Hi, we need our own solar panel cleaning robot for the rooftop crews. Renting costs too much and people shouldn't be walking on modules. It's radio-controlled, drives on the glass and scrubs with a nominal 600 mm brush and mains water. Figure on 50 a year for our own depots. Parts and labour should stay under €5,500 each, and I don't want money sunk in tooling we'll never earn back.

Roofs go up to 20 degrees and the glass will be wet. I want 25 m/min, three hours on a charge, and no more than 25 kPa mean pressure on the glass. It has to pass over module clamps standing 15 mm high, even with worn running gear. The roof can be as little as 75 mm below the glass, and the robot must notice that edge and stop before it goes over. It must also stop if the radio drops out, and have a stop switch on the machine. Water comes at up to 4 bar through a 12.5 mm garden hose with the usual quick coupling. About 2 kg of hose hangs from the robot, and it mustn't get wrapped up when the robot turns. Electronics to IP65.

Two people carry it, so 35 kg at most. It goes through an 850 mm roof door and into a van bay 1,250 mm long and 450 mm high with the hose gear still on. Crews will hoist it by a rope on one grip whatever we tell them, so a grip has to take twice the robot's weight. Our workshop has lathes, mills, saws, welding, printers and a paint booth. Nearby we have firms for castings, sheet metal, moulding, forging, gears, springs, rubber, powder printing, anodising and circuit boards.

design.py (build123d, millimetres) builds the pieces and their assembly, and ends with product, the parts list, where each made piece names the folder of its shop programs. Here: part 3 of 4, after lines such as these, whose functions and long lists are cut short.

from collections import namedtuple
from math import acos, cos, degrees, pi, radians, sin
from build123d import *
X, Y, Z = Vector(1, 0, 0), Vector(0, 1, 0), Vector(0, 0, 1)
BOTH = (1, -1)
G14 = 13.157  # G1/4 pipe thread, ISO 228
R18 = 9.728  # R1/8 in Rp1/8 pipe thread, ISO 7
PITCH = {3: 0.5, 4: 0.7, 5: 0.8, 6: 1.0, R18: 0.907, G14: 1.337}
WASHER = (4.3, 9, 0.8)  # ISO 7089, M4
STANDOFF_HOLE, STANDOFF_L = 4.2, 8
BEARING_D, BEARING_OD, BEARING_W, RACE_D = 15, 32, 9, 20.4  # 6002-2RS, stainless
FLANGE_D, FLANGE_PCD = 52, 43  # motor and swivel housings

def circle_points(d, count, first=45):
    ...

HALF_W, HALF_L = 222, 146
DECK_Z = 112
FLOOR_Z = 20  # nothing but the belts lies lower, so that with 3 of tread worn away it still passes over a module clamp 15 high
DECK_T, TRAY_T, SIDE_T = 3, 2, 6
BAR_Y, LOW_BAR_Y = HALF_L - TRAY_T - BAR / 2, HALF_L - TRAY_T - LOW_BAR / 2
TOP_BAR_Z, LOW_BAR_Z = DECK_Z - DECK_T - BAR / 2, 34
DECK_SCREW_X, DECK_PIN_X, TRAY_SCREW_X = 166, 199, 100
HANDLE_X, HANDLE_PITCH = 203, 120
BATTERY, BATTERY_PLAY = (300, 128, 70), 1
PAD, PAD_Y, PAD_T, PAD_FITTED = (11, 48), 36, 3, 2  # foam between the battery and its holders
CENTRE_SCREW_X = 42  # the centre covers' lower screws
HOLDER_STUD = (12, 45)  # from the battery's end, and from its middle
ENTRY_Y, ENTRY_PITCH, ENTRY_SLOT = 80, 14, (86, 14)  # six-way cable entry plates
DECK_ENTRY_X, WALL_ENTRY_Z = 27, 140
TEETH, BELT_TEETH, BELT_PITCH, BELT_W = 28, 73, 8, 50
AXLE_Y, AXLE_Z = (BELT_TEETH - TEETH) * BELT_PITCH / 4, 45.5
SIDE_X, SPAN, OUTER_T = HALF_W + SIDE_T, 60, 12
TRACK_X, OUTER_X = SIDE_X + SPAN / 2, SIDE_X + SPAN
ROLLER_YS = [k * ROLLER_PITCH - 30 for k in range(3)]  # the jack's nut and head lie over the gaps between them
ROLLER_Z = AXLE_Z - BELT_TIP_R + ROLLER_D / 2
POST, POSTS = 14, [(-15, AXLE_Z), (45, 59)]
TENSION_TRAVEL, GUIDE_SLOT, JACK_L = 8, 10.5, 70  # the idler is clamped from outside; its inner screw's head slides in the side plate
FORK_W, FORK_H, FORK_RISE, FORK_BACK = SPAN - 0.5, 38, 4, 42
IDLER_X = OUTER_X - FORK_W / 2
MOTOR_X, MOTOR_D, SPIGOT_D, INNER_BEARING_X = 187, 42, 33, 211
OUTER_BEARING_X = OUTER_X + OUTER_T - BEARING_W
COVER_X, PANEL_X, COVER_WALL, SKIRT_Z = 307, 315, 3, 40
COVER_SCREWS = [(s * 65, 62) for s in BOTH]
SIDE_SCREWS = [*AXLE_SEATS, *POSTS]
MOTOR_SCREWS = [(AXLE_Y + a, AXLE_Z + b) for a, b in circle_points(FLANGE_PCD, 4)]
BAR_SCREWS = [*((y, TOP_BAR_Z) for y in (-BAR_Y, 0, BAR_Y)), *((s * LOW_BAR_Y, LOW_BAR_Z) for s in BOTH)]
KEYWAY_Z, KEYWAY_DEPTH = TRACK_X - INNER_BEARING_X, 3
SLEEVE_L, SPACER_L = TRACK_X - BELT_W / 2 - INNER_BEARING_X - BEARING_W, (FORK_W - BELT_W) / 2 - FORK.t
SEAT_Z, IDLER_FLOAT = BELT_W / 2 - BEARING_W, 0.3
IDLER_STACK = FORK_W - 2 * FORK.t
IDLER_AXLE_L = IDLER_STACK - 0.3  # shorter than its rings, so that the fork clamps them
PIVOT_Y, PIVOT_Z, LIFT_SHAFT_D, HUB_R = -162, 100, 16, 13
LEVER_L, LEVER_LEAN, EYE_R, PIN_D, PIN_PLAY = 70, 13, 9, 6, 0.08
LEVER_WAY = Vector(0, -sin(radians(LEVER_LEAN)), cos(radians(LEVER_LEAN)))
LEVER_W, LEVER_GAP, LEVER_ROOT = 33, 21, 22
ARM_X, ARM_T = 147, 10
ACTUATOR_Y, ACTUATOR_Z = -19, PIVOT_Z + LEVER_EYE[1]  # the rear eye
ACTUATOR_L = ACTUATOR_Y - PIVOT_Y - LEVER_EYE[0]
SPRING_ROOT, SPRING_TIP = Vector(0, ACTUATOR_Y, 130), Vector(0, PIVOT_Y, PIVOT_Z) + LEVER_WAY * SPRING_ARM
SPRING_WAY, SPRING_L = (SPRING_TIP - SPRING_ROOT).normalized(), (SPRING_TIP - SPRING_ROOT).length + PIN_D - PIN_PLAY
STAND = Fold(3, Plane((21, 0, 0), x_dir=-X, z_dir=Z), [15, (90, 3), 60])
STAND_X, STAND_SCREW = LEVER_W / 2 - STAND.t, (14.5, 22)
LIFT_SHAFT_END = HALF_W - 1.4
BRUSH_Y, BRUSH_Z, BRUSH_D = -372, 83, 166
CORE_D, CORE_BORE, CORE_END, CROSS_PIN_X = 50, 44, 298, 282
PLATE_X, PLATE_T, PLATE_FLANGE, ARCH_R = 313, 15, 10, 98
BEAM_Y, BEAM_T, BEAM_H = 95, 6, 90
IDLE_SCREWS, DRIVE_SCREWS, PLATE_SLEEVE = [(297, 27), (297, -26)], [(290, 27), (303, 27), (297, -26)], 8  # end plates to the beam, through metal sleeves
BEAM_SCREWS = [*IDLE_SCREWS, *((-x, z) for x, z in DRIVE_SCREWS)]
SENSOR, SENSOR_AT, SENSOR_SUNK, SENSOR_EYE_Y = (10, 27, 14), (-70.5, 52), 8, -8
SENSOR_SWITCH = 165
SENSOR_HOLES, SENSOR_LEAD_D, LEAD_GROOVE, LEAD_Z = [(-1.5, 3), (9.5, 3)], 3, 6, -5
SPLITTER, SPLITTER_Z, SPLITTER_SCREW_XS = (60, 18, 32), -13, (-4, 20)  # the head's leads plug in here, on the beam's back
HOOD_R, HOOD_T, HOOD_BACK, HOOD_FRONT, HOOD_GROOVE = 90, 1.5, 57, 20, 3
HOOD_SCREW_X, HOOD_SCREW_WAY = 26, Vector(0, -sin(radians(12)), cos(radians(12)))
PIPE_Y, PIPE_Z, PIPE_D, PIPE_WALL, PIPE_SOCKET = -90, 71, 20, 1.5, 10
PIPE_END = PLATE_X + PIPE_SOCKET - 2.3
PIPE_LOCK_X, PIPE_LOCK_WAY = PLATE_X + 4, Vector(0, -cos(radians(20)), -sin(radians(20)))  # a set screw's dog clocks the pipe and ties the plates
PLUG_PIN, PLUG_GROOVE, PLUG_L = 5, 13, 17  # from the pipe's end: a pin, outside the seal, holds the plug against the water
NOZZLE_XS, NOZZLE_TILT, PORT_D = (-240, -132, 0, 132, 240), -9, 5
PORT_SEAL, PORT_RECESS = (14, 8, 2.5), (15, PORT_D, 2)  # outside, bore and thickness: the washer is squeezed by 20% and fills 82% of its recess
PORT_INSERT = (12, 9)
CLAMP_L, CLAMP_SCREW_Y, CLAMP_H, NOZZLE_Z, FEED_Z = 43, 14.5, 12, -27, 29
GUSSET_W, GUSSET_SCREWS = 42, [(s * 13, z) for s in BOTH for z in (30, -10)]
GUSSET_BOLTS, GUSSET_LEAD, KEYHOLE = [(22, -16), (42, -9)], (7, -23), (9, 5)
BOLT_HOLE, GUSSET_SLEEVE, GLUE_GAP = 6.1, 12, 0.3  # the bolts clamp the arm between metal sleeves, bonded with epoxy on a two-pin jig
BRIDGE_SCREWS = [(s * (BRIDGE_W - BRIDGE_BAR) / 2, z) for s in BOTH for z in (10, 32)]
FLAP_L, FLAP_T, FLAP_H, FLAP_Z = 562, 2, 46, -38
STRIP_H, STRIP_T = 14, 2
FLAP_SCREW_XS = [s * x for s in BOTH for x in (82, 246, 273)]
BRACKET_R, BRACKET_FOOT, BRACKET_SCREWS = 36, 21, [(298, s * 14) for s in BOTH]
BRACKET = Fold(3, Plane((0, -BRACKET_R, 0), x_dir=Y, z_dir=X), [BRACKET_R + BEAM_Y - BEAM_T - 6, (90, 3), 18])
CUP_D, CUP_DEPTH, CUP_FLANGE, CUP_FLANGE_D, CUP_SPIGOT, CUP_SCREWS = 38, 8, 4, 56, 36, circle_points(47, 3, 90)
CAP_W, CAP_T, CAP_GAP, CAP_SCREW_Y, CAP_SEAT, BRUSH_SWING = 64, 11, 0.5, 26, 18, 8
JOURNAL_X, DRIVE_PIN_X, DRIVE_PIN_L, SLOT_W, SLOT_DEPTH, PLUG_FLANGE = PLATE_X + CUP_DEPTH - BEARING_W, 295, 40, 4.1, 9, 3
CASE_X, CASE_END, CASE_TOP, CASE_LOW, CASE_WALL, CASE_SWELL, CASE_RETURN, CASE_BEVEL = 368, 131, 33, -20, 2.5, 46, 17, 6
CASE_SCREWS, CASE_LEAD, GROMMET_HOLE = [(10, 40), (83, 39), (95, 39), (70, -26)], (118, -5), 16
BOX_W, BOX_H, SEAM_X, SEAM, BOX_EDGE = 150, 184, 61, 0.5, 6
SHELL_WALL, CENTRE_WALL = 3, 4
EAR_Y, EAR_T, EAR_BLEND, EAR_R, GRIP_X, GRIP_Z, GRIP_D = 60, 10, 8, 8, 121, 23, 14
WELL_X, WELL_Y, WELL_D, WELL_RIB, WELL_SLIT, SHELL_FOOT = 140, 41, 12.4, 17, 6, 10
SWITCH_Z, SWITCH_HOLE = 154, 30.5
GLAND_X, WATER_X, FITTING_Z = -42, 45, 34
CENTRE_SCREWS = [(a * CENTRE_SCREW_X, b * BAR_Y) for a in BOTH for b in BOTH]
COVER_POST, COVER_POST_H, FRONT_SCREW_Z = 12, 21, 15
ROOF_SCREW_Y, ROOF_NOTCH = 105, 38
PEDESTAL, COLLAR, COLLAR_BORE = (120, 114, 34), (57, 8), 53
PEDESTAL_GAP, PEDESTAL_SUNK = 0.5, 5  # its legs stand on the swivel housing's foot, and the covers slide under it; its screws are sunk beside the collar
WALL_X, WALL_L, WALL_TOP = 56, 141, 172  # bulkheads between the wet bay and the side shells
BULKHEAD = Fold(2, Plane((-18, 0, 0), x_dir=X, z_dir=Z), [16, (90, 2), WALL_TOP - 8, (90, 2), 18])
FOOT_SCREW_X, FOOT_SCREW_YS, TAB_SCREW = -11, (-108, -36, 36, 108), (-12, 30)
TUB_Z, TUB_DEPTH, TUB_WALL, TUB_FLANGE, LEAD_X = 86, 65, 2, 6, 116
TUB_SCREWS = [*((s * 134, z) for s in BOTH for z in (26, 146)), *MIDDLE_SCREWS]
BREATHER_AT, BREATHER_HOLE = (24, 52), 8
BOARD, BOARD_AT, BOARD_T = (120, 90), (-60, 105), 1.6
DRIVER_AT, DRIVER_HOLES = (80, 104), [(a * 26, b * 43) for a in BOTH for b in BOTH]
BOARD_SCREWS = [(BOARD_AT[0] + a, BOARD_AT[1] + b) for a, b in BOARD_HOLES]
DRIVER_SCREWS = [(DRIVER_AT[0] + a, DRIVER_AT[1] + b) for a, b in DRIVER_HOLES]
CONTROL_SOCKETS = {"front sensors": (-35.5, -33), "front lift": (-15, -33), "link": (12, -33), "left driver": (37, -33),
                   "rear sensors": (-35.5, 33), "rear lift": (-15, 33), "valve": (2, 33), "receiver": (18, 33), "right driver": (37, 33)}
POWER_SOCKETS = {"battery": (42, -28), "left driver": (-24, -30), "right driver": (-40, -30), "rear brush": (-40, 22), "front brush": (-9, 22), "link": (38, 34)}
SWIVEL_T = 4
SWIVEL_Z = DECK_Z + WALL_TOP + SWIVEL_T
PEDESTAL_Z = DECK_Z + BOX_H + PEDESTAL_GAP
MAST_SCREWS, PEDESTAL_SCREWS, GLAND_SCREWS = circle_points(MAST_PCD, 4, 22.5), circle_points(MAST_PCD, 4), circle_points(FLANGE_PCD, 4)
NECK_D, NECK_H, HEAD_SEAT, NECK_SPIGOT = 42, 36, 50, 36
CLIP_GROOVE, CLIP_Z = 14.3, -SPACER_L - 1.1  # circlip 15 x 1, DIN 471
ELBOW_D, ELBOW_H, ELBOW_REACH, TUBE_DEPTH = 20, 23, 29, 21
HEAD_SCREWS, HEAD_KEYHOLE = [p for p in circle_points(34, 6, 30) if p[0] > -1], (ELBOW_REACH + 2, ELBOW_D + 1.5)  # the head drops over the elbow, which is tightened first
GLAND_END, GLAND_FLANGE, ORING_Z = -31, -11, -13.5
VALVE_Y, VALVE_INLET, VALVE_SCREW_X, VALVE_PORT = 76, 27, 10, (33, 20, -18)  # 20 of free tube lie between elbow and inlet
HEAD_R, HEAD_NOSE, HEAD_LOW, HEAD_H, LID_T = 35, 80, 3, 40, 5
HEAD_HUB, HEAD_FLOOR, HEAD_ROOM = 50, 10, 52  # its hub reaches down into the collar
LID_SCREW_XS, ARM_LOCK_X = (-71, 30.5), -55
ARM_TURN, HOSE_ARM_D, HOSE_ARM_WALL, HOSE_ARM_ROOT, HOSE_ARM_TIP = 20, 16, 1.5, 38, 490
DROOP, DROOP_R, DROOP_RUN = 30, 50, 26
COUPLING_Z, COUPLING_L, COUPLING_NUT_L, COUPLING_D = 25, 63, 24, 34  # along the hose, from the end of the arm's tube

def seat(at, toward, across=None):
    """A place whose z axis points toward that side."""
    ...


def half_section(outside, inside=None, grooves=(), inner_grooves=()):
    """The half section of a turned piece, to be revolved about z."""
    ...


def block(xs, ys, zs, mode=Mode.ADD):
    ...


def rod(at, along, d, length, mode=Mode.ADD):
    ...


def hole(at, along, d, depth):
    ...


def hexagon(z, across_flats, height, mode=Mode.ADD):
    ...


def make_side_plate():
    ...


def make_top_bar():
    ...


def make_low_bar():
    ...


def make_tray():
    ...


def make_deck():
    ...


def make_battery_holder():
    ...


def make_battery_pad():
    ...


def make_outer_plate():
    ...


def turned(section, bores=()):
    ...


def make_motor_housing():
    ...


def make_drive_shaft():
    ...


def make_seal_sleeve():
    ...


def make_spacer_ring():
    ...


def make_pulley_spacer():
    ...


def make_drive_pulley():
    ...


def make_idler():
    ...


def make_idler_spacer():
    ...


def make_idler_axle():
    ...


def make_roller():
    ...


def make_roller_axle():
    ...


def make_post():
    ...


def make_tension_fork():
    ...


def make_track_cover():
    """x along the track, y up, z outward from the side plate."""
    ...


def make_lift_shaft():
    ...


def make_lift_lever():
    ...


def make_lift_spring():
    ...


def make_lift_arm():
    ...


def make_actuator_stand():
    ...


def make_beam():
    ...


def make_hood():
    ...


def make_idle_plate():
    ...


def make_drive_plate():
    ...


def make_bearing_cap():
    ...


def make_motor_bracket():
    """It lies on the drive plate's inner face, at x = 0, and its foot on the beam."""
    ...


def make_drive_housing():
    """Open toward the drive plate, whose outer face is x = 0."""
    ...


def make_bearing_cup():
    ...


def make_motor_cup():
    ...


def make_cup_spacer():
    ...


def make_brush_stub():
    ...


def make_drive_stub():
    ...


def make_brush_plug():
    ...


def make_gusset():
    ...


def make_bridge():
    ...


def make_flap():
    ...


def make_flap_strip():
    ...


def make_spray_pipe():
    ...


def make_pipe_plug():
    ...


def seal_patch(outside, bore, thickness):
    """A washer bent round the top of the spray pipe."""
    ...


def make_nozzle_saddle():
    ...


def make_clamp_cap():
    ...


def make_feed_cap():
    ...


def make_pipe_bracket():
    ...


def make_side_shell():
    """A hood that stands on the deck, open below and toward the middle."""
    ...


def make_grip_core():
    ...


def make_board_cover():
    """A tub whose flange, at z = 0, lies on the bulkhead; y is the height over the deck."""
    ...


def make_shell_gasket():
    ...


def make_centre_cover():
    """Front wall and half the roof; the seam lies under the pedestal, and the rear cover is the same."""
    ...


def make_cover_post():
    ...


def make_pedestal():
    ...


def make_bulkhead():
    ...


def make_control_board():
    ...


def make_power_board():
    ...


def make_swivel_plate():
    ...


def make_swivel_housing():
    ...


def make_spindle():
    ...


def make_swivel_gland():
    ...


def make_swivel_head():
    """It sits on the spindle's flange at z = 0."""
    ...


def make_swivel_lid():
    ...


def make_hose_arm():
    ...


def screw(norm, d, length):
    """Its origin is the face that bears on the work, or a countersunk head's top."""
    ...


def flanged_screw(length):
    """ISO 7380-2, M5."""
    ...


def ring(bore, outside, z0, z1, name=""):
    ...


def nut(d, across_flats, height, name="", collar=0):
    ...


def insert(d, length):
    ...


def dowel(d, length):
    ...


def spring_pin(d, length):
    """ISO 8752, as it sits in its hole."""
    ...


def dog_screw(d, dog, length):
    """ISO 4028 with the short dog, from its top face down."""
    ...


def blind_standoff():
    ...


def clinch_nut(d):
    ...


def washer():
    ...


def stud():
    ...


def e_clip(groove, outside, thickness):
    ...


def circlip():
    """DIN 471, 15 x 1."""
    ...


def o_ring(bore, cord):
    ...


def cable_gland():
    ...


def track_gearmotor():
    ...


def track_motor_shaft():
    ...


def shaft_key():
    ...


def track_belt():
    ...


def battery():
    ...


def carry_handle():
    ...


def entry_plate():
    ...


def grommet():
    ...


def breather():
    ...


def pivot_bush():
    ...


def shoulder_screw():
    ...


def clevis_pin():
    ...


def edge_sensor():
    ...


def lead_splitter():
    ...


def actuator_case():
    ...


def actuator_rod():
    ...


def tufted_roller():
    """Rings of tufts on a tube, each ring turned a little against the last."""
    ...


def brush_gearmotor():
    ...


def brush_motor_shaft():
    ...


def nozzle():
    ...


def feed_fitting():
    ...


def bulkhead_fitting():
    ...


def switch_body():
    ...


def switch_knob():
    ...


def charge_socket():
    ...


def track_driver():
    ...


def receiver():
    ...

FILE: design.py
def elbow():
    with BuildPart() as part:
        rod((0, 0, -7), Z, G14, 7)
        hexagon(0, 17, 7)
        rod((0, 0, 7), Z, 16, ELBOW_H - 7)
        with Locations(seat((0, 0, ELBOW_H), -X)):
            add(turned(dict(outside=[(6, 1 - ELBOW_D / 2), (ELBOW_D / 2, -4), (ELBOW_D / 2, ELBOW_REACH - 3)])))
        rod((0, 0, ELBOW_H), -X, ELBOW_D - 2, ELBOW_REACH)  # release collet
        hole((0, 0, -7), Z, 8, ELBOW_H + 11)
        hole((0, 0, ELBOW_H), -X, 9, ELBOW_REACH)
        hole((-ELBOW_REACH, 0, ELBOW_H), X, 12, TUBE_DEPTH)
    return part.part


def water_valve():
    x, y, drop = VALVE_PORT
    z = GLAND_END - ELBOW_H + SWIVEL_T
    with BuildPart() as valve:
        block((-15, 15), (-15, 15), (-30, 0))
        rod((0, 0, z), Z, 18, -30 - z)
        rod((0, -VALVE_INLET, z), Y, 21, VALVE_INLET + y + 8)
        rod((-x - 7, y, z), X, 14.4, 2 * x + 14)
        for s in BOTH:
            rod((s * x, y, z), -Z, 13, -drop)
            hole((s * x, y, z + 2), -Z, 6, 2 - drop)
            hole((s * x, y, z + drop), Z, 8.2, 9)
            hole((s * VALVE_SCREW_X, 0, 0), -Z, 4, 8)
        hole((0, -VALVE_INLET, z), Y, 8, VALVE_INLET + y + 2)
        hole((0, -VALVE_INLET, z), Y, 12, TUBE_DEPTH)
        hole((-x - 2, y, z), X, 6.4, 2 * x + 4)
    return valve.part


def arm_tube():
    """The 12 mm tube from the elbow, through the arm, drooping to the hose plug."""
    with BuildPart() as tube:
        with BuildLine() as path:
            straight = Line((TUBE_DEPTH - ELBOW_REACH, 0, ELBOW_H), (-HOSE_ARM_TIP - 3, 0, ELBOW_H))
            bend = TangentArc(straight @ 1, DROOP_END, tangent=-X)
            Line(bend @ 1, DROOP_END + DROOP_WAY * DROOP_RUN)
        with BuildSketch(Plane(straight @ 0, z_dir=-X)):
            Circle(6)
            Circle(4, mode=Mode.SUBTRACT)
        sweep(path=path.line)
    return tube.part


def hose_plug():
    """Push-in adapter with the 16 mm garden coupling's plug."""
    neck, tip = COUPLING_Z - 3, COUPLING_Z + 19
    with BuildPart() as plug:
        revolve(half_section([(7.5, -12), (9, -10), (9, 4), (7.5, 4), (7.5, neck), (7.9, neck), (7.9, tip - 2), (7, tip)], grooves=[(7.2, tip - 14, tip - 11)]), Axis.Z)
        hexagon(8, 17, 8)
        hole((0, 0, -12), Z, 12, 12)
        hole((0, 0, 0), Z, 8, tip)
    return plug.part


def hose_coupling():
    r = COUPLING_D / 2
    return turned(dict(outside=[(13, 0), (r, 2), (r, 13), (r - 1, 14), (r - 1, 29), (r, 30), (r, 51), (r - 2, COUPLING_L)],
                       inside=[(7.9, 0), (7.9, 5.1), (7.4, 6.5), (7.4, 7.9), (7.9, 7.9), (7.9, 19), (4.5, 19), (4.5, COUPLING_L)]))


def coupling_nut():
    r = COUPLING_D / 2
    with BuildPart() as part:
        revolve(half_section([(r - 2, 0), (r - 0.5, 2), (r - 0.5, COUPLING_NUT_L - 4), (r - 4, COUPLING_NUT_L)], [(4.5, 0), (4.5, 4), (8.5, 4), (8.5, COUPLING_NUT_L)]), Axis.Z)
        for x, y in circle_points(COUPLING_D + 2, 10):  # finger flutes
            hole((x, y, 5), Z, 6, COUPLING_NUT_L)
    return part.part


# ---------------------------------------------------------------- places
HALVES = [Location(), Rot(0, 0, 180)]
HEAD = Pos(0, BRUSH_Y, BRUSH_Z)
PIPE = Pos(0, PIPE_Y, PIPE_Z) * Rot(NOZZLE_TILT, 0, 0)
SWIVEL = Pos(0, 0, SWIVEL_Z)
ARM = Pos(0, 0, SWIVEL_Z + HEAD_SEAT) * Rot(0, 0, ARM_TURN)
DROOP_WAY = Vector(-cos(radians(DROOP)), 0, -sin(radians(DROOP)))
DROOP_END = Vector(-HOSE_ARM_TIP - 3 - DROOP_R * sin(radians(DROOP)), 0, ELBOW_H - DROOP_R * (1 - cos(radians(DROOP))))
HOSE = ARM * seat(DROOP_END + DROOP_WAY * DROOP_RUN, DROOP_WAY)
BATTERY_Z = FLOOR_Z + TRAY_T
BATTERY_LEADS = {"plus": (DECK_ENTRY_X, -45), "minus": (-DECK_ENTRY_X, 59), "charge": (-DECK_ENTRY_X, 45)}
CHARGE_FUSE = (-60, 45)
BOARD_X = WALL_X + STANDOFF_L
COPIES, STANDARD = {}, {}


def side(x, y=0, z=0):
    """A place whose z points outward on the right side, its x to the rear."""
    return seat((x, y, z), X, Y)


def twice(*places):
    return [turn * place for turn in HALVES for place in places]


def on_heads(*places):
    return twice(*(HEAD * place for place in places))


def put(name, piece, places):
    """The copies of a piece; their names are kept for the lists in product."""
    COPIES[name] = [f"{name}-{k + 1}" for k in range(len(places))]
    if piece.label:
        STANDARD[name] = piece.label
    return [place * piece for place in places]


def named(*names, half=None):
    """The copies of these pieces: all, or those of one half of the robot."""
    lists = [COPIES.get(name, [name]) for name in names]
    return [c for copies in lists for c in (copies if half is None else copies[half * len(copies) // 2:(half + 1) * len(copies) // 2])]


def each(small, host, kind):
    """Joins that share the copies of one piece out among those of another."""
    a, b = (named(*([names] if isinstance(names, str) else names)) for names in (small, host))
    return [[copy, b[k * len(b) // len(a)], kind] for k, copy in enumerate(a)]


def turned_by(half, v):
    return [round(c, 4) for c in (HALVES[half] * Pos(Vector(v))).position]


def step(copies, way=None, travel=60):
    return {"put": copies, "from": list(way), "travel": travel} if way else {"put": copies}


def built_aside(name, steps, way=None, travel=60):
    return [{"group": name, "steps": steps}, step(["@" + name], way, travel)]


def run(body, corners, d, half=0):
    """A cable's points along straight runs, with bends of 3.3 diameters' radius at the corners."""
    p = [Vector(turned_by(half, c)) for c in corners]
    ways = [(b - a).normalized() for a, b in zip(p, p[1:])]
    points = [(p[0], ways[0])]
    for corner, a, b in zip(p[1:], ways, ways[1:]):
        reach = 3.3 * d * (a - b).length / (a + b).length
        points += [(corner - a * reach, a), (corner + b * reach, b)] if reach > 0.01 else [(corner, a)]
    return [[body, [round(c, 2) for c in at], [round(c, 3) for c in way]] for at, way in [*points, (p[-1], ways[-1])]]


def socket(half, name):
    """Where a lead plugs in, on the right (0) or left (1) bulkhead."""
    if name in ("motor", "supply", "signal"):
        return turned_by(half, (BOARD_X + 28, DRIVER_AT[0] + {"signal": -20, "supply": 0, "motor": 20}[name], DECK_Z + DRIVER_AT[1] - 26))
    a, b = (CONTROL_SOCKETS, POWER_SOCKETS)[half][name]
    return turned_by(half, (BOARD_X + BOARD_T, BOARD_AT[0] + a, DECK_Z + BOARD_AT[1] + b))


def from_socket(half, name, y):
    """Corners from a socket round to the bulkhead's entry at y."""
    x, a, b = socket(half, name)
    s = 1 - 2 * half
    return [(x, a, b), (s * LEAD_X, a, b), (s * LEAD_X, y, WALL_ENTRY_Z), (s * WALL_X, y, WALL_ENTRY_Z)]


def cable(d, *parts, finish="black rubber"):
    return {"d": d, "finish": finish, "through": [point for part in parts for point in part]}


if __name__ == "__main__":
    button, cap_screw = (lambda d, n: screw("ISO7380", d, n)), (lambda d, n: screw("ISO4762", d, n))
    inner_ring = ring(BEARING_D, RACE_D, 0, BEARING_W, "BEARING 6002")
    outer_ring = ring(RACE_D + 0.4, BEARING_OD, 0, BEARING_W, "BEARING 6002")
    drive, idle = (lambda x: side(x, AXLE_Y, AXLE_Z)), (lambda x: side(x, -AXLE_Y, AXLE_Z))
    outer_face, plate_face = OUTER_X + OUTER_T, PLATE_X + PLATE_T
    drive_bearings = twice(drive(INNER_BEARING_X), drive(OUTER_BEARING_X))
    idler_bearings = twice(idle(IDLER_X - BELT_W / 2), idle(IDLER_X + SEAT_Z))
    ends = [seat((0, 0, 0), s * X, s * Y) for s in BOTH]
    brush_bearings = on_heads(*(end * Pos(0, 0, JOURNAL_X) for end in ends))
    swivel_bearings = [SWIVEL, SWIVEL * Pos(0, 0, NECK_H - BEARING_W)]
    gland_screws = [SWIVEL * seat((a, b, GLAND_FLANGE), -Z) for a, b in GLAND_SCREWS]
    sensor_x = PLATE_X + SENSOR_SUNK - SENSOR[0] / 2
    sensor_screws = [seat((s * sensor_x, SENSOR_AT[0] + y, SENSOR_AT[1] + z), -s * X) for s in BOTH for y, z in SENSOR_HOLES]
    studs = [(BATTERY[0] / 2 + HOLDER_STUD[0], s * HOLDER_STUD[1]) for s in BOTH]
    stand_screws = [(STAND_X + STAND_SCREW[0], s * STAND_SCREW[1]) for s in BOTH]
    foot_screws = [(WALL_X + FOOT_SCREW_X, y) for y in FOOT_SCREW_YS]
    tab_screws = [(WALL_X + TAB_SCREW[0], s * TAB_SCREW[1]) for s in BOTH]
    roof_screws = [(WALL_X + TAB_SCREW[0], s * ROOF_SCREW_Y) for s in BOTH]
    wells = [(WELL_X, s * WELL_Y) for s in BOTH]
    eyes = [(ACTUATOR_Y, ACTUATOR_Z), (ACTUATOR_Y - ACTUATOR_L, ACTUATOR_Z), (SPRING_ROOT.Y, SPRING_ROOT.Z), (SPRING_TIP.Y, SPRING_TIP.Z)]
    spring_ends = [SPRING_ROOT - SPRING_WAY * (PIN_D - PIN_PLAY) / 2, SPRING_TIP + SPRING_WAY * (PIN_D - PIN_PLAY) / 2]
    beam_screws = [seat((x, BEAM_Y + PLATE_FLANGE, z), Y) for x, z in BEAM_SCREWS]
    cap_screws = [seat((PLATE_X + CAP_T / 2, s * CAP_SCREW_Y, 0), -Z) for s in BOTH]
    clamps = [PIPE * Pos(x, 0, 0) for x in NOZZLE_XS]
    under = Rot(180, 0, 0)
    nozzles = [p * under * Pos(0, 0, -NOZZLE_Z) for p in clamps]
    gussets = [Pos(s * ARM_X, BEAM_Y, 0) for s in BOTH]
    gusset_bolts = [(s, BEAM_Y + y, z) for s in BOTH for y, z in GUSSET_BOLTS]
    hood_screws = [seat(HOOD_SCREW_WAY * HOOD_R + X * s * HOOD_SCREW_X, -HOOD_SCREW_WAY) for s in BOTH]
    pipe_locks = [seat(Vector(s * PIPE_LOCK_X, PIPE_Y, PIPE_Z) + PIPE_LOCK_WAY * (PIPE_D / 2 + 4), PIPE_LOCK_WAY) for s in BOTH]
    front = lambda x, z, depth=0: seat((x, depth - HALF_L, DECK_Z + z), -Y, X)
    back_of = lambda x, z: seat((x, CENTRE_WALL - HALF_L, DECK_Z + z), Y, Z)
    under_deck = lambda points: [seat((x, y, DECK_Z - DECK_T), -Z) for x, y in points]
    roof = DECK_Z + BOX_H

    assembly = Compound(children=[
        # Chassis
        *put("Side plate", make_side_plate(), twice(side(HALF_W))),  # Side plate
        *put("Top bar", make_top_bar(), [*twice(Pos(0, -BAR_Y, TOP_BAR_Z)), Pos(0, 0, TOP_BAR_Z)]),  # Top bar
        *put("Low bar", make_low_bar(), twice(Pos(0, -LOW_BAR_Y, LOW_BAR_Z))),  # Low bar
        *put("Bar screw", button(6, 16), twice(*(side(SIDE_X, y, z) for y, z in BAR_SCREWS))),  # Bar screw
        *put("Tray", make_tray(), [Pos(0, 0, FLOOR_Z)]),  # Tray
        *put("Tray screw", button(5, 12), twice(*(seat((s * TRAY_SCREW_X, -HALF_L, LOW_BAR_Z), -Y) for s in BOTH))),  # Tray screw
        *put("Battery", battery(), [Pos(0, 0, BATTERY_Z)]),  # Battery
        *put("Battery pad", make_battery_pad(), twice(*(Pos(BATTERY[0] / 2 - 8, s * PAD_Y, BATTERY_Z + BATTERY[2]) for s in BOTH))),  # Battery pad
        *put("Battery holder", make_battery_holder(), twice(Pos(BATTERY[0] / 2, 0, BATTERY_Z))),  # Battery holder
        *put("Holder stud", stud(), twice(*(Pos(x, y, FLOOR_Z) for x, y in studs))),  # Holder stud
        *put("Holder nut", nut(4, 7, 3.2, "ISO10511 M4", 1.8), twice(*(Pos(x, y, BATTERY_Z + 5) for x, y in studs))),  # Holder nut
        *put("Deck", make_deck(), [Pos(0, 0, DECK_Z - DECK_T)]),  # Deck
        *put("Deck pin", dowel(4, 10), twice(Pos(DECK_PIN_X, -BAR_Y, DECK_Z - 10 + 0.5))),  # Deck pin
        *put("Deck screw", button(5, 12), twice(*(Pos(DECK_SCREW_X, y, DECK_Z) for y in (-BAR_Y, 0, BAR_Y)))),  # Deck screw
        *put("Deck entry", entry_plate(), twice(*(seat((DECK_ENTRY_X, s * ENTRY_Y, DECK_Z), Z, Y) for s in BOTH))),  # Deck entry
        *put("Handle", carry_handle(), twice(Pos(HANDLE_X, 0, DECK_Z))),  # Handle
        *put("Handle screw", button(6, 12), twice(*under_deck((HANDLE_X, s * HANDLE_PITCH / 2) for s in BOTH))),  # Handle screw
        # Tracks
        *put("Track motor", track_gearmotor(), twice(drive(MOTOR_X))),  # Track motor
        *put("Track motor shaft", track_motor_shaft(), twice(drive(MOTOR_X))),  # Track motor shaft
        *put("Motor housing", make_motor_housing(), twice(drive(MOTOR_X))),  # Motor housing
        *put("Motor screw", cap_screw(4, 50), twice(*(side(SIDE_X, y, z) for y, z in MOTOR_SCREWS))),  # Motor screw
        *put("Drive shaft", make_drive_shaft(), twice(drive(INNER_BEARING_X))),  # Drive shaft
        *put("Drive bearing inner", inner_ring, drive_bearings),  # Drive bearing inner
        *put("Drive bearing outer", outer_ring, drive_bearings),  # Drive bearing outer
        *put("Seal sleeve", make_seal_sleeve(), twice(drive(INNER_BEARING_X + BEARING_W))),  # Seal sleeve
        *put("Shaft seal", ring(20, 28, 0, 6), twice(drive(HALF_W))),  # Shaft seal
        *put("Pulley key", shaft_key(), twice(drive(TRACK_X) * seat((BEARING_D / 2 - KEYWAY_DEPTH, 0, 0), X, Z))),  # Pulley key
        *put("Drive pulley", make_drive_pulley(), twice(drive(TRACK_X))),  # Drive pulley
        *put("Pulley spacer", make_pulley_spacer(), twice(drive(TRACK_X + BELT_W / 2))),  # Pulley spacer
        *put("Shaft washer", ring(6.4, 18, 0, 1.6), twice(drive(outer_face))),  # Shaft washer
        *put("Shaft screw", button(6, 12), twice(drive(outer_face + 1.6))),  # Shaft screw
        *put("Idler", make_idler(), twice(idle(IDLER_X) * Rot(0, 0, 180 / TEETH))),  # Idler
        *put("Idler bearing inner", inner_ring, idler_bearings),  # Idler bearing inner
        *put("Idler bearing outer", outer_ring, idler_bearings),  # Idler bearing outer
        *put("Idler spacer", make_idler_spacer(), twice(idle(IDLER_X))),  # Idler spacer
        *put("Idler axle", make_idler_axle(), twice(idle(IDLER_X - IDLER_AXLE_L / 2))),  # Idler axle
        *put("Spacer ring", make_spacer_ring(), [*twice(idle(IDLER_X - IDLER_STACK / 2), idle(IDLER_X + BELT_W / 2)), SWIVEL * Pos(0, 0, -SPACER_L)]),  # Spacer ring
        *put("Tension fork", make_tension_fork(), twice(Pos(IDLER_X, -AXLE_Y, AXLE_Z + FORK_RISE))),  # Tension fork
        *put("Inner idler screw", cap_screw(6, 12), twice(idle(OUTER_X - FORK_W) * under)),  # Inner idler screw
        *put("Outer idler screw", button(6, 25), twice(idle(outer_face))),  # Outer idler screw
        *put("Post", make_post(), twice(*(side(TRACK_X, y, z) for y, z in POSTS))),  # Post
        *put("Jack screw", screw("ISO4017", 6, JACK_L), twice(seat((TRACK_X, FORK_BACK - AXLE_Y + JACK_L, AXLE_Z), Y, X))),  # Jack screw
        *put("Jack nut", nut(6, 10, 5.2, "ISO4032 M6"), twice(seat((TRACK_X, POSTS[0][0] + POST / 2, AXLE_Z), Y, X))),  # Jack nut
        *put("Roller", make_roller(), twice(*(side(TRACK_X, y, ROLLER_Z) for y in ROLLER_YS))),  # Roller
        *put("Roller axle", make_roller_axle(), twice(*(side(SIDE_X, y, ROLLER_Z) for y in ROLLER_YS))),  # Roller axle
        *put("Inner plate screw", flanged_screw(16), twice(*(side(HALF_W, y, z) * under for y, z in SIDE_SCREWS))),  # Inner plate screw
        *put("Outer plate screw", flanged_screw(20), twice(*(side(outer_face, y, z) for y, z in SIDE_SCREWS))),  # Outer plate screw
        *put("Track belt", track_belt(), twice(side(TRACK_X, 0, AXLE_Z))),  # Track belt
        *put("Outer plate", make_outer_plate(), twice(side(OUTER_X))),  # Outer plate
        *put("Track cover", make_track_cover(), twice(side(SIDE_X))),  # Track cover
        *put("Cover screw", cap_screw(5, 16), twice(*(side(PANEL_X - 7, y, z) for y, z in COVER_SCREWS))),  # Cover screw
        # Head lifts
        *put("Pivot bush", pivot_bush(), twice(*(side(HALF_W, s * PIVOT_Y, PIVOT_Z) * under for s in BOTH))),  # Pivot bush
        *put("Pivot screw", shoulder_screw(), twice(*(seat((s * (LIFT_SHAFT_END + 8), PIVOT_Y, PIVOT_Z), s * X) for s in BOTH))),  # Pivot screw
        *put("Lift shaft", make_lift_shaft(), twice(Pos(0, PIVOT_Y, PIVOT_Z))),  # Lift shaft
        *put("Lift lever", make_lift_lever(), twice(side(0, PIVOT_Y, PIVOT_Z) * Rot(0, 0, LEVER_LEAN))),  # Lift lever
        *put("Lever pin", spring_pin(5, 24), twice(seat(Vector(0, PIVOT_Y, PIVOT_Z) - LEVER_WAY * 12, LEVER_WAY))),  # Lever pin
        *put("Lift arm", make_lift_arm(), twice(*(side(s * ARM_X - ARM_T / 2, PIVOT_Y, PIVOT_Z) for s in BOTH))),  # Lift arm
        *put("Arm pin", spring_pin(5, 24), twice(*(Pos(s * ARM_X, PIVOT_Y, PIVOT_Z - 12) for s in BOTH))),  # Arm pin
        *put("Actuator stand", make_actuator_stand(), twice(Pos(STAND_X, 0, DECK_Z))),  # Actuator stand
        *put("Stand nut", clinch_nut(5), twice(*(Pos(x, y, DECK_Z + STAND.t) for x, y in stand_screws))),  # Stand nut
        *put("Stand screw", button(5, 10), twice(*under_deck(stand_screws))),  # Stand screw
        *put("Actuator", actuator_case(), twice(Pos(0, *eyes[0]))),  # Actuator
        *put("Actuator rod", actuator_rod(), twice(Pos(0, *eyes[0]))),  # Actuator rod
        *put("Clevis pin", clevis_pin(), twice(*(side(-LEVER_W / 2, y, z) for y, z in eyes))),  # Clevis pin
        *put("Clevis clip", e_clip(5, 11, 0.7), twice(*(seat((LEVER_W / 2 + 0.27, y, z), X, -Z) for y, z in eyes))),  # Clevis clip
        *put("Lift spring", make_lift_spring(), twice(seat(spring_ends[0], SPRING_WAY))),  # Lift spring
        # Brush heads
        *put("Beam", make_beam(), on_heads(Pos(0, BEAM_Y, 0))),  # Beam
        *put("Gusset", make_gusset(), on_heads(*gussets)),  # Gusset
        *put("Gusset insert", insert(5, 8), on_heads(*(p * seat((x, 0, z), -Y) for p in gussets for x, z in GUSSET_SCREWS))),  # Gusset insert
        *put("Gusset sleeve", ring(BOLT_HOLE, GUSSET_SLEEVE, ARM_T / 2, GUSSET_W / 2), on_heads(*(seat((s * ARM_X, y, z), e * X) for s, y, z in gusset_bolts for e in BOTH))),  # Gusset sleeve
        *put("Gusset screw", button(5, 12), on_heads(*(p * seat((x, -BEAM_T, z), -Y) for p in gussets for x, z in GUSSET_SCREWS))),  # Gusset screw
        *put("Arm bolt", cap_screw(6, 50), on_heads(*(seat((s * (ARM_X + GUSSET_W / 2), y, z), s * X) for s, y, z in gusset_bolts))),  # Arm bolt
        *put("Arm nut", nut(6, 10, 5.2, "ISO7040 M6", 1.8), on_heads(*(seat((s * (ARM_X - GUSSET_W / 2), y, z), -s * X) for s, y, z in gusset_bolts))),  # Arm nut
        *put("Bridge", make_bridge(), on_heads(Pos(0, BEAM_Y, 0))),  # Bridge
        *put("Bridge insert", insert(5, 8), on_heads(*(seat((x, BEAM_Y, z), -Y) for x, z in BRIDGE_SCREWS))),  # Bridge insert
        *put("Bridge screw", button(5, 12), on_heads(*(seat((x, BEAM_Y - BEAM_T, z), -Y) for x, z in BRIDGE_SCREWS))),  # Bridge screw
        *put("Flap", make_flap(), on_heads(seat((0, BEAM_Y, FLAP_Z), Y, -X))),  # Flap
        *put("Flap strip", make_flap_strip(), on_heads(seat((0, BEAM_Y + FLAP_T, FLAP_Z), Y, -X))),  # Flap strip
        *put("Flap screw", button(4, 10), on_heads(*(seat((x, BEAM_Y + FLAP_T + STRIP_T, FLAP_Z), Y) for x in FLAP_SCREW_XS))),  # Flap screw
        *put("Idle plate", make_idle_plate(), on_heads(Pos(PLATE_X, 0, 0))),  # Idle plate
        *put("Drive plate", make_drive_plate(), on_heads(Pos(-PLATE_X, 0, 0))),  # Drive plate
        *put("Plate sleeve", ring(5.3, PLATE_SLEEVE, -PLATE_FLANGE, 0), on_heads(*beam_screws)),  # Plate sleeve
        *put("Beam screw", flanged_screw(16), on_heads(*beam_screws)),  # Beam screw
        *put("Edge sensor", edge_sensor(), on_heads(*(Pos(s * sensor_x, *SENSOR_AT) for s in BOTH))),  # Edge sensor
        *put("Sensor insert", insert(3, 4), on_heads(*(p * Pos(0, 0, -SENSOR[0] / 2) for p in sensor_screws))),  # Sensor insert
        *put("Sensor screw", button(3, 14), on_heads(*(p * Pos(0, 0, SENSOR[0] / 2) for p in sensor_screws))),  # Sensor screw
        *put("Lead splitter", lead_splitter(), on_heads(Pos(0, BEAM_Y + SPLITTER[1] / 2, SPLITTER_Z))),  # Lead splitter
        *put("Splitter screw", button(4, 25), on_heads(*(seat((x, BEAM_Y + SPLITTER[1], SPLITTER_Z), Y) for x in SPLITTER_SCREW_XS))),  # Splitter screw
        *put("Bearing cup", make_bearing_cup(), on_heads(ends[0] * Pos(0, 0, PLATE_X))),  # Bearing cup
        *put("Motor cup", make_motor_cup(), on_heads(ends[1] * Pos(0, 0, PLATE_X))),  # Motor cup
        *put("Brush bearing inner", inner_ring, brush_bearings),  # Brush bearing inner
        *put("Brush bearing outer", outer_ring, brush_bearings),  # Brush bearing outer

        *put("Cup spacer", make_cup_spacer(), on_heads(ends[1] * Pos(0, 0, PLATE_X + CUP_DEPTH))),  # Cup spacer
        *put("Bearing cap", make_bearing_cap(), on_heads(Pos(PLATE_X, 0, 0))),  # Bearing cap
        *put("Cup insert", insert(4, 8), on_heads(*cap_screws)),  # Cup insert
        *put("Cup screw", cap_screw(4, 25), on_heads(*(p * Pos(0, 0, CAP_SEAT) for p in cap_screws))),  # Cup screw
        *put("Motor bracket", make_motor_bracket(), on_heads(Pos(-PLATE_X, 0, 0))),  # Motor bracket
        *put("Bracket screw", button(5, 10), on_heads(*(seat((-x, BEAM_Y - BEAM_T - BRACKET.t, z), -Y) for x, z in BRACKET_SCREWS))),  # Bracket screw
        *put("Brush motor", brush_gearmotor(), on_heads(Pos(-plate_face, 0, 0))),  # Brush motor
        *put("Brush motor shaft", brush_motor_shaft(), on_heads(Pos(-plate_face, 0, 0))),  # Brush motor shaft
        *put("Brush motor screw", button(4, 25), on_heads(*(side(BRACKET.t - PLATE_X, y, z) for y, z in CUP_SCREWS))),  # Brush motor screw
        *put("Drive housing", make_drive_housing(), on_heads(Pos(-plate_face, 0, 0))),  # Drive housing
        *put("Housing insert", insert(4, 8), on_heads(*(seat((-plate_face, y, z), -X) for y, z in CASE_SCREWS))),  # Housing insert
        *put("Housing screw", cap_screw(4, 12), on_heads(*(seat((-plate_face - 4, y, z), -X) for y, z in CASE_SCREWS))),  # Housing screw
        *put("Housing grommet", grommet(), on_heads(side(CASE_RETURN - plate_face, *CASE_LEAD))),  # Housing grommet
        *put("Brush", tufted_roller(), on_heads(Location())),  # Brush
        *put("Brush plug", make_brush_plug(), on_heads(*(end * Pos(0, 0, CORE_END) for end in ends))),  # Brush plug
        *put("Brush stub", make_brush_stub(), on_heads(ends[0] * Pos(0, 0, JOURNAL_X))),  # Brush stub
        *put("Drive stub", make_drive_stub(), on_heads(ends[1] * Pos(0, 0, JOURNAL_X))),  # Drive stub
        *put("Drive pin", spring_pin(4, DRIVE_PIN_L), on_heads(seat((-DRIVE_PIN_X, -DRIVE_PIN_L / 2, 0), Y))),  # Drive pin
        *put("Brush pin", spring_pin(4, CORE_D), on_heads(*(seat((s * CROSS_PIN_X, -CORE_D / 2, 0), Y) for s in BOTH))),  # Brush pin
        *put("Hood", make_hood(), on_heads(Location())),  # Hood
        *put("Pipe bracket", make_pipe_bracket(), on_heads(Location())),  # Pipe bracket
        *put("Hood insert", insert(3, 4), on_heads(*(p * Pos(0, 0, -HOOD_T) for p in hood_screws))),  # Hood insert
        *put("Hood screw", button(3, 6), on_heads(*(p * Pos(0, 0, 0.04) for p in hood_screws))),  # Hood screw
        *put("Spray pipe", make_spray_pipe(), on_heads(PIPE)),  # Spray pipe
        *put("Pipe plug", make_pipe_plug(), on_heads(*(PIPE * seat((s * PIPE_END, 0, 0), -s * X, Z) for s in BOTH))),  # Pipe plug
        *put("Plug seal", o_ring(14.5, 1.5), on_heads(*(PIPE * seat((s * (PIPE_END - PLUG_GROOVE), 0, 0), X) for s in BOTH))),  # Plug seal
        *put("Plug pin", spring_pin(3, PIPE_D), on_heads(*(PIPE * Pos(s * (PIPE_END - PLUG_PIN), 0, -PIPE_D / 2) for s in BOTH))),  # Plug pin
        *put("Pipe lock insert", insert(4, 4), on_heads(*pipe_locks)),  # Pipe lock insert
        *put("Pipe lock screw", dog_screw(4, 2.5, 5), on_heads(*pipe_locks)),  # Pipe lock screw
        *put("Nozzle saddle", make_nozzle_saddle(), on_heads(*(p * under for p in clamps))),  # Nozzle saddle
        *put("Clamp cap", make_clamp_cap(), on_heads(*clamps[:2], *clamps[3:])),  # Clamp cap
        *put("Feed cap", make_feed_cap(), on_heads(clamps[2])),  # Feed cap
        *put("Port seal", seal_patch(*PORT_SEAL), on_heads(*(p * under for p in clamps), clamps[2])),  # Port seal
        *put("Clamp screw", screw("TAPPING", 2.9, 19), on_heads(*(p * under * Pos(0, s * CLAMP_SCREW_Y, CLAMP_H) for p in clamps for s in BOTH))),  # Clamp screw
        *put("Port insert", ring(R18, PORT_INSERT[0], -PORT_INSERT[1], 0), on_heads(*nozzles, PIPE * Pos(0, 0, FEED_Z))),  # Port insert
        *put("Nozzle", nozzle(), on_heads(*nozzles)),  # Nozzle
        *put("Feed fitting", feed_fitting(), on_heads(PIPE * Pos(0, 0, FEED_Z))),  # Feed fitting
        # Box
        *put("Bulkhead", make_bulkhead(), twice(Pos(WALL_X, 0, DECK_Z))),  # Bulkhead
        *put("Foot nut", clinch_nut(5), twice(*(Pos(x, y, DECK_Z + BULKHEAD.t) for x, y in foot_screws))),  # Foot nut
        *put("Foot screw", button(5, 8), twice(*under_deck(foot_screws))),  # Foot screw
        *put("Tab nut", clinch_nut(5), twice(*(seat((x, y, DECK_Z + WALL_TOP - BULKHEAD.t), -Z) for x, y in tab_screws + roof_screws))),  # Tab nut
        *put("Wall entry", entry_plate(), twice(*(side(WALL_X, s * ENTRY_Y, WALL_ENTRY_Z) * under for s in BOTH))),  # Wall entry
        *put("Breather", breather(), twice(side(WALL_X, BREATHER_AT[0], DECK_Z + BREATHER_AT[1]) * under)),  # Breather
        *put("Standoff", blind_standoff(), twice(*(side(WALL_X, y, DECK_Z + z) for y, z in BOARD_SCREWS + DRIVER_SCREWS))),  # Standoff
        *put("Control board", make_control_board(), [side(BOARD_X, BOARD_AT[0], DECK_Z + BOARD_AT[1])]),  # Control board
        *put("Power board", make_power_board(), [HALVES[1] * side(BOARD_X, BOARD_AT[0], DECK_Z + BOARD_AT[1])]),  # Power board
        *put("Board screw", button(3, 5), twice(*(side(BOARD_X + BOARD_T, y, DECK_Z + z) for y, z in BOARD_SCREWS))),  # Board screw
        *put("Track driver", track_driver(), twice(side(BOARD_X, DRIVER_AT[0], DECK_Z + DRIVER_AT[1]))),  # Track driver
        *put("Driver screw", button(3, 6), twice(*(side(BOARD_X + 3, y, DECK_Z + z) for y, z in DRIVER_SCREWS))),  # Driver screw
        *put("Receiver", receiver(), [side(WALL_X + BULKHEAD.t, 24, DECK_Z + 95)]),  # Receiver
        *put("Board cover", make_board_cover(), twice(side(WALL_X + BULKHEAD.t, 0, DECK_Z))),  # Board cover
        *put("Shell gasket", make_shell_gasket(), twice(side(WALL_X + BULKHEAD.t, 0, DECK_Z))),  # Shell gasket
        *put("Board cover nut", clinch_nut(4), twice(*(side(WALL_X, y, DECK_Z + z) * under for y, z in TUB_SCREWS))),  # Board cover nut
        *put("Board cover screw", button(4, 12), twice(*(side(WALL_X + BULKHEAD.t + TUB_FLANGE, y, DECK_Z + z) for y, z in TUB_SCREWS))),  # Board cover screw
        *put("Side shell", make_side_shell(), twice(Pos(0, 0, DECK_Z))),  # Side shell
        *put("Grip core", make_grip_core(), twice(seat((GRIP_X, 0, roof + GRIP_Z), Y))),  # Grip core
        *put("Shell sleeve", ring(5.3, PLATE_SLEEVE, 0, SHELL_FOOT), twice(*(Pos(x, y, DECK_Z) for x, y in wells))),  # Shell sleeve
        *put("Shell nut", clinch_nut(5), twice(*under_deck(wells))),  # Shell nut
        *put("Shell screw", flanged_screw(20), twice(*(Pos(x, y, DECK_Z + SHELL_FOOT) for x, y in wells))),  # Shell screw
        *put("Centre cover", make_centre_cover(), twice(Pos(0, 0, DECK_Z))),  # Centre cover
        *put("Cover post", make_cover_post(), twice(*(Pos(s * CENTRE_SCREW_X, -BAR_Y, DECK_Z) for s in BOTH))),  # Cover post
        *put("Cover post screw", button(4, 10), under_deck(CENTRE_SCREWS)),  # Cover post screw
        *put("Front screw", button(4, 12), twice(*(front(s * CENTRE_SCREW_X, FRONT_SCREW_Z) for s in BOTH))),  # Front screw
        *put("Roof screw", screw("ISO10642", 5, 16), twice(*(Pos(s * (WALL_X + TAB_SCREW[0]), -ROOF_SCREW_Y, roof - 0.04) for s in BOTH))),  # Roof screw
        *put("Pedestal", make_pedestal(), [Pos(0, 0, PEDESTAL_Z)]),  # Pedestal
        *put("Pedestal screw", cap_screw(4, 35), [Pos(x, y, PEDESTAL_Z + PEDESTAL[2] - PEDESTAL_SUNK) for x, y in PEDESTAL_SCREWS]),  # Pedestal screw
        *put("Stop switch", switch_body(), [front(0, SWITCH_Z)]),  # Stop switch
        *put("Stop knob", switch_knob(), [front(0, SWITCH_Z)]),  # Stop knob
        *put("Charge socket", charge_socket(), [HALVES[1] * front(0, SWITCH_Z)]),  # Charge socket
        *put("Panel nut", nut(30, 36, 5), twice(seat((0, CENTRE_WALL - HALF_L, DECK_Z + SWITCH_Z), Y, X))),  # Panel nut
        *put("Cable gland", cable_gland(), twice(front(GLAND_X, FITTING_Z))),  # Cable gland
        *put("Water fitting", bulkhead_fitting(), twice(front(WATER_X, FITTING_Z))),  # Water fitting
        *put("Gland nut", nut(12, 15, 3.5), twice(back_of(GLAND_X, FITTING_Z))),  # Gland nut
        *put("Fitting nut", nut(16, 19, 5), twice(back_of(WATER_X, FITTING_Z))),  # Fitting nut
        # Hose swivel and valve
        *put("Swivel plate", make_swivel_plate(), [SWIVEL * Pos(0, 0, -SWIVEL_T)]),  # Swivel plate
        *put("Tab screw", button(5, 10), twice(*(Pos(x, y, SWIVEL_Z) for x, y in tab_screws))),  # Tab screw
        *put("Swivel housing", make_swivel_housing(), [SWIVEL]),  # Swivel housing
        *put("Swivel screw", cap_screw(5, 12), [SWIVEL * seat((a, b, -SWIVEL_T), -Z) for a, b in MAST_SCREWS]),  # Swivel screw
        *put("Swivel bearing inner", inner_ring, swivel_bearings),  # Swivel bearing inner
        *put("Swivel bearing outer", outer_ring, swivel_bearings),  # Swivel bearing outer
        *put("Spindle", make_spindle(), [ARM * Pos(0, 0, -HEAD_SEAT)]),  # Spindle
        *put("Spindle clip", circlip(), [SWIVEL * Pos(0, 0, CLIP_Z + 0.08)]),  # Spindle clip
        *put("Swivel gland", make_swivel_gland(), [SWIVEL]),  # Swivel gland
        *put("Swivel seal", o_ring(12, 2), [SWIVEL * Pos(0, 0, ORING_Z)]),  # Swivel seal
        *put("Gland washer", washer(), gland_screws),  # Gland washer
        *put("Gland screw", cap_screw(4, 16), [p * Pos(0, 0, WASHER[2]) for p in gland_screws]),  # Gland screw
        *put("Elbow", elbow(), [ARM, SWIVEL * seat((0, 0, GLAND_END), -Z, -Y)]),  # Elbow
        *put("Valve tube", ring(8, 12, ELBOW_REACH - TUBE_DEPTH, VALVE_Y - VALVE_INLET + TUBE_DEPTH), [SWIVEL * seat((0, 0, GLAND_END - ELBOW_H), Y)]),  # Valve tube
        *put("Water valve", water_valve(), [SWIVEL * Pos(0, VALVE_Y, -SWIVEL_T)]),  # Water valve
        *put("Valve screw", button(4, 10), [SWIVEL * Pos(s * VALVE_SCREW_X, VALVE_Y, 0) for s in BOTH]),  # Valve screw
        *put("Swivel head", make_swivel_head(), [ARM]),  # Swivel head
        *put("Head washer", washer(), [ARM * Pos(a, b, HEAD_FLOOR) for a, b in HEAD_SCREWS]),  # Head washer
        *put("Head screw", button(4, 16), [ARM * Pos(a, b, HEAD_FLOOR + WASHER[2]) for a, b in HEAD_SCREWS]),  # Head screw
        *put("Hose arm", make_hose_arm(), [ARM * seat((-HOSE_ARM_ROOT, 0, ELBOW_H), -X, Z)]),  # Hose arm
        *put("Arm lock insert", insert(5, 8), [ARM * Pos(ARM_LOCK_X, 0, HEAD_H)]),  # Arm lock insert
        *put("Arm lock screw", dog_screw(5, 3.5, 8), [ARM * Pos(ARM_LOCK_X, 0, ELBOW_H + HOSE_ARM_D / 2 + 6.75)]),  # Arm lock screw
        *put("Swivel lid", make_swivel_lid(), [ARM * Pos(0, 0, HEAD_H)]),  # Swivel lid
        *put("Lid insert", insert(3, 5), [ARM * Pos(x, 0, HEAD_H) for x in LID_SCREW_XS]),  # Lid insert
        *put("Lid screw", screw("ISO10642", 3, 10), [ARM * Pos(x, 0, HEAD_H + LID_T - 0.04) for x in LID_SCREW_XS]),  # Lid screw
        *put("Arm tube", arm_tube(), [ARM]),  # Arm tube
        *put("Hose plug", hose_plug(), [HOSE]),  # Hose plug
        *put("Hose coupling", hose_coupling(), [HOSE * Pos(0, 0, COUPLING_Z)]),  # Hose coupling
        *put("Coupling nut", coupling_nut(), [HOSE * Pos(0, 0, COUPLING_Z + COUPLING_L)]),  # Coupling nut
    ])

    GREY, ALU, STEEL = "#9a9fa5 plastic", "aluminium", "stainless steel"
    made = {
        ("ASA", GREY): ["Side shell", "Board cover", "Centre cover", "Pedestal", "Track cover", "Swivel head", "Swivel lid", "Battery holder", "Idle plate", "Drive plate", "Bearing cap", "Gusset", "Bridge"],
        ("PA12", GREY): ["Drive housing", "Pipe bracket", "Nozzle saddle", "Clamp cap", "Feed cap"],
        ("aluminium 5052-H32", ALU): ["Side plate", "Tray", "Deck", "Bulkhead", "Actuator stand", "Swivel plate", "Flap strip"],
        ("aluminium 5052-H32", "#e6ecf5 aluminium"): ["Hood"], ("aluminium 5052-H32", "black anodised"): ["Motor bracket"],
        ("aluminium 6061-T6", ALU): ["Top bar", "Low bar", "Post", "Cover post", "Outer plate", "Motor housing", "Drive pulley", "Idler", "Idler spacer",
                                     "Lift lever", "Beam", "Spray pipe", "Pipe plug", "Hose arm", "Swivel housing", "Cup spacer"],
        ("aluminium 6061-T6", "#9a9fa5 paint"): ["Grip core"],
        ("aluminium 6061-T6", "black anodised"): ["Bearing cup", "Motor cup", "Lift arm"], ("aluminium 7075-T6", "black anodised"): ["Lift shaft"],
        ("stainless steel 303", STEEL): ["Drive shaft", "Seal sleeve", "Pulley spacer", "Spacer ring", "Idler axle", "Roller axle", "Brush stub", "Drive stub", "Spindle"],
        ("stainless steel 304", STEEL): ["Tension fork", "Lift spring"],
        ("acetal (POM)", "white plastic"): ["Roller", "Brush plug", "Swivel gland"],
        ("rubber EPDM", "black rubber"): ["Flap"], ("foam", "black foam"): ["Shell gasket", "Battery pad"], ("FR4", "green"): ["Control board", "Power board"],
    }
    thread = lambda male, d, pitch, a, b: {"male": male, "d": d, "pitch": pitch, "from": list(a), "to": list(b)}
    unit = lambda name, finish, material, grams, *threads: {"bought": name, "finish": finish, "material": material, "grams": grams, **({"threads": list(threads)} if threads else {})}
    track_motor = "brushless gear motor 42 mm, 24 V 100 W, 4000 rpm, 32:1 epicyclic, IP65, with square flange, Hall sensors, power-off brake and keyed shaft"
    brush_motor = "right-angle brushless gear motor 42 mm, 24 V 75 W, 6000 rpm, 22.5:1 hypoid, IP65, with built-in driver, thermal cut-out and cross-drilled shaft"
    actuator = "linear actuator 24 V 20 W, 400 N, 30 mm stroke, self-locking, IP65, with limit switches and potentiometer"
    isolator = "battery isolator stop switch 32 V 50 A, IP66, M30, with terminal boots"
    coupling = "garden hose quick coupling for 12.5 mm hose"
    bought = {
        "Track motor": unit(track_motor, "black paint", "steel", 1250, *(thread(False, 4, 0.7, (a, b, 0), (a, b, -11)) for a, b in circle_points(FLANGE_PCD, 4))),
        "Track motor shaft": unit(track_motor, "steel", "steel", 35),
        "Brush motor": unit(brush_motor, "zinc steel", "steel", 650, *(thread(False, 4, 0.7, (0, y, z), (-8, y, z)) for y, z in CUP_SCREWS)),
        "Brush motor shaft": unit(brush_motor, "steel", "steel", 33),
        "Actuator": unit(actuator, "dark grey paint", "aluminium", 400), "Actuator rod": unit(actuator, ALU, "aluminium", 60),
        "Track belt": unit("timing belt HTD 8M-584-50, polyurethane, with guide rib and grooved red rubber tread", "#8c1f22 rubber", "rubber", 410),
        "Brush": unit("roller brush 166 x 584, nylon 6.6 tufts on a 50 mm PVC core", "#ded7c2 plastic", "PA6", 950),
        "Battery": unit("LiFePO4 battery pack 8S 25.6 V 20 Ah, IP65, with BMS protection, 40 A fuse, thermistor, plug-in leads, and a charge port with 15 A fuse and blocking diode", "dark blue plastic", "ABS", 4400),
        "Track driver": unit("brushless motor driver 24 V 15 A with Hall inputs and brake output", "black paint", "aluminium", 160),
        "Receiver": unit("radio receiver 2.4 GHz, 5 V, serial output with failsafe", "black plastic", "ABS", 15),
        "Edge sensor": unit(f"miniature ultrasonic sensor 27 x 14 x 10, 20 to 250 mm, switching distance set to {SENSOR_SWITCH} mm by its teach-in wire, 24 V, NPN, IP67, with M8 plug on its lead",
                            GREY, "PBT", 15),
        "Lead splitter": unit("moulded splitter box, M12 hybrid inlet to one M12 and two M8 outlets, 6 A, IP67", "black plastic", "PA6", 70),
        "Stop switch": unit(isolator, "black plastic", "PA6", 70, thread(True, 30, 1.5, (0, 0, 0), (0, 0, -34))), "Stop knob": unit(isolator, "#c01824 plastic", "PA6", 12),
        "Charge socket": unit("charge socket 29.2 V 10 A with cap and potted lead, IP67, M30", "black plastic", "PA6", 30, thread(True, 30, 1.5, (0, 0, 0), (0, 0, -20))),
        "Panel nut": unit("lock nut M30x1.5", "black plastic", "PA6", 3, thread(False, 30, 1.5, (0, 0, 0), (0, 0, 5))),
        "Fitting nut": unit("lock nut M16x1.5", "black plastic", "PA6", 1, thread(False, 16, 1.5, (0, 0, 0), (0, 0, 5))),
        "Gusset sleeve": unit("spacer sleeve 6.1 x 12 x 16", ALU, "aluminium", 3.6),
        **{name: unit("spacer sleeve 5.3 x 8 x 10", ALU, "aluminium", 0.8) for name in ("Plate sleeve", "Shell sleeve")},
        **{name: unit(f"flanged button head screw ISO 7380-2, M5 x {length}", STEEL, "stainless steel 304", grams, thread(True, 5, 0.8, (0, 0, 0), (0, 0, -length)))
           for name, length, grams in (("Inner plate screw", 16, 3.5), ("Outer plate screw", 20, 4), ("Beam screw", 16, 3.5), ("Shell screw", 20, 4))},
        "Spindle clip": unit("circlip DIN 471, 15 x 1", STEEL, "stainless spring steel 301", 0.7) | {"flexible": True},
        "Breather": unit("push-in grommet with a venting membrane for an 8 mm hole, IP67", "black rubber", "TPE", 1),
        "Gland nut": unit("lock nut M12x1.5", "black plastic", "PA6", 1, thread(False, 12, 1.5, (0, 0, 0), (0, 0, 3.5))),
        "Water fitting": unit("push-in bulkhead fitting for 8 mm tube, M16x1.5", "#2a55b0 plastic", "acetal", 8, thread(True, 16, 1.5, (0, 0, 0), (0, 0, -16))),
        "Feed fitting": unit("push-in fitting R1/8 for 8 mm tube", "nickel", "brass", 10, thread(True, R18, PITCH[R18], (0, 0, 0), (0, 0, -7))),
        "Nozzle": unit("flat fan nozzle R1/8, 80 degrees, 0.6 l/min at 3 bar", STEEL, "stainless steel 304", 10, thread(True, R18, PITCH[R18], (0, 0, 0), (0, 0, -7))),
        "Port insert": unit("knurled insert Rp1/8, 12 x 9", "brass", "brass", 3, thread(False, R18, PITCH[R18], (0, 0, 0), (0, 0, -PORT_INSERT[1]))),
        "Elbow": unit("push-in swivel elbow G1/4 for 12 mm tube, with seal", "nickel", "brass", 30, thread(True, G14, PITCH[G14], (0, 0, 0), (0, 0, -7))),
        "Water valve": unit("solenoid valve 24 V 6 W, normally closed, with inlet strainer and twin 8 mm outlets", "white plastic", "PA6", 150,
                            *(thread(False, 4, 0.7, (s * VALVE_SCREW_X, 0, 0), (s * VALVE_SCREW_X, 0, -8)) for s in BOTH)),
        "Arm tube": unit("polyurethane tube 12 x 8", "#1a7fe0 plastic", "TPU", 40), "Valve tube": unit("polyurethane tube 12 x 8, 62 long", "#1a7fe0 plastic", "TPU", 5),
        "Hose plug": unit("garden coupling plug with push-in socket for 12 mm tube", "nickel", "brass", 70),
        "Hose coupling": unit(coupling, "#f0581c plastic", "ABS", 30), "Coupling nut": unit(coupling, "black plastic", "ABS", 8),
        "Port seal": unit("flat rubber washer 14 x 8 x 2.5, EPDM", "black rubber", "rubber EPDM", 0.2),
        "Shaft seal": unit("radial shaft seal 20 x 28 x 6, NBR", "black rubber", "rubber NBR", 3),
        "Handle": unit("bridge handle, glass-filled polyamide, M6 inserts at 120", "black plastic", "PA6-GF30", 95,
                       *(thread(False, 6, 1, (0, s * HANDLE_PITCH / 2, 0), (0, s * HANDLE_PITCH / 2, 12)) for s in BOTH)),
        "Pivot bush": unit("flanged polymer bush 8 x 10 x 5.5", "dark grey plastic", "acetal", 0.5),
        "Pivot screw": unit("shoulder screw ISO 7379, 8 x 8, M6", STEEL, "stainless steel 304", 10, thread(True, 6, 1, (0, 0, -8), (0, 0, -19))),
        "Clevis pin": unit("clevis pin 6 x 36 with a groove for an E-clip", STEEL, "stainless steel 304", 9),
        **{name: unit(f"slotted spring pin ISO 8752, {size}", STEEL, "stainless spring steel 301", grams)
           for name, size, grams in (("Lever pin", "5 x 24", 2.3), ("Arm pin", "5 x 24", 2.3), ("Brush pin", "4 x 50", 3), ("Drive pin", "4 x 40", 2.4), ("Plug pin", "3 x 20", 0.7))},
        "Pipe lock screw": unit("dog-point set screw ISO 4028, M4 x 5", STEEL, "stainless steel 304", 0.3, thread(True, 4, 0.7, (0, 0, 0), (0, 0, -4))),
        "Arm lock screw": unit("dog-point set screw ISO 4028, M5 x 8", STEEL, "stainless steel 304", 0.8, thread(True, 5, 0.8, (0, 0, 0), (0, 0, -6.75))),
        "Standoff": unit("blind self-clinching standoff M3 x 8", STEEL, "stainless steel 304", 0.7, thread(False, 3, 0.5, (0, 0, STANDOFF_L), (0, 0, STANDOFF_L - 4.5))),
        "Pulley key": unit("parallel key DIN 6885 A 5 x 5 x 30", STEEL, "stainless steel 304", 6),
        "Shaft washer": unit("large washer ISO 7093, 6.4 x 18", STEEL, "stainless steel 304", 3),
        **{name: unit("split cable entry plate with six membrane grommets, IP65", "black rubber", "TPE", 8) for name in ("Deck entry", "Wall entry")},
        "Housing grommet": unit("split cable grommet for a 16 mm hole", "black rubber", "rubber EPDM", 1),
    }
    pieces = {name: {"folder": name.lower().replace(" ", "_"), "material": material, "finish": finish} for (material, finish), names in made.items() for name in names} | bought
    for name, norm in STANDARD.items():
        plain = norm.split()[0] in ("INSERT", "ORING", "GLAND")
        pieces[name] = {"bought": norm} if plain else {"bought": norm, "material": "stainless steel 304", "finish": STEEL}
    pieces["Cable gland"]["finish"] = "black plastic"
    pieces["Flap screw"]["finish"] = pieces["Beam screw"]["finish"] = "blackened steel"

    bodies, joints, stops, springs, couples, loops, drives, wheels = {"frame": []}, [], [], [], [], [], [], []
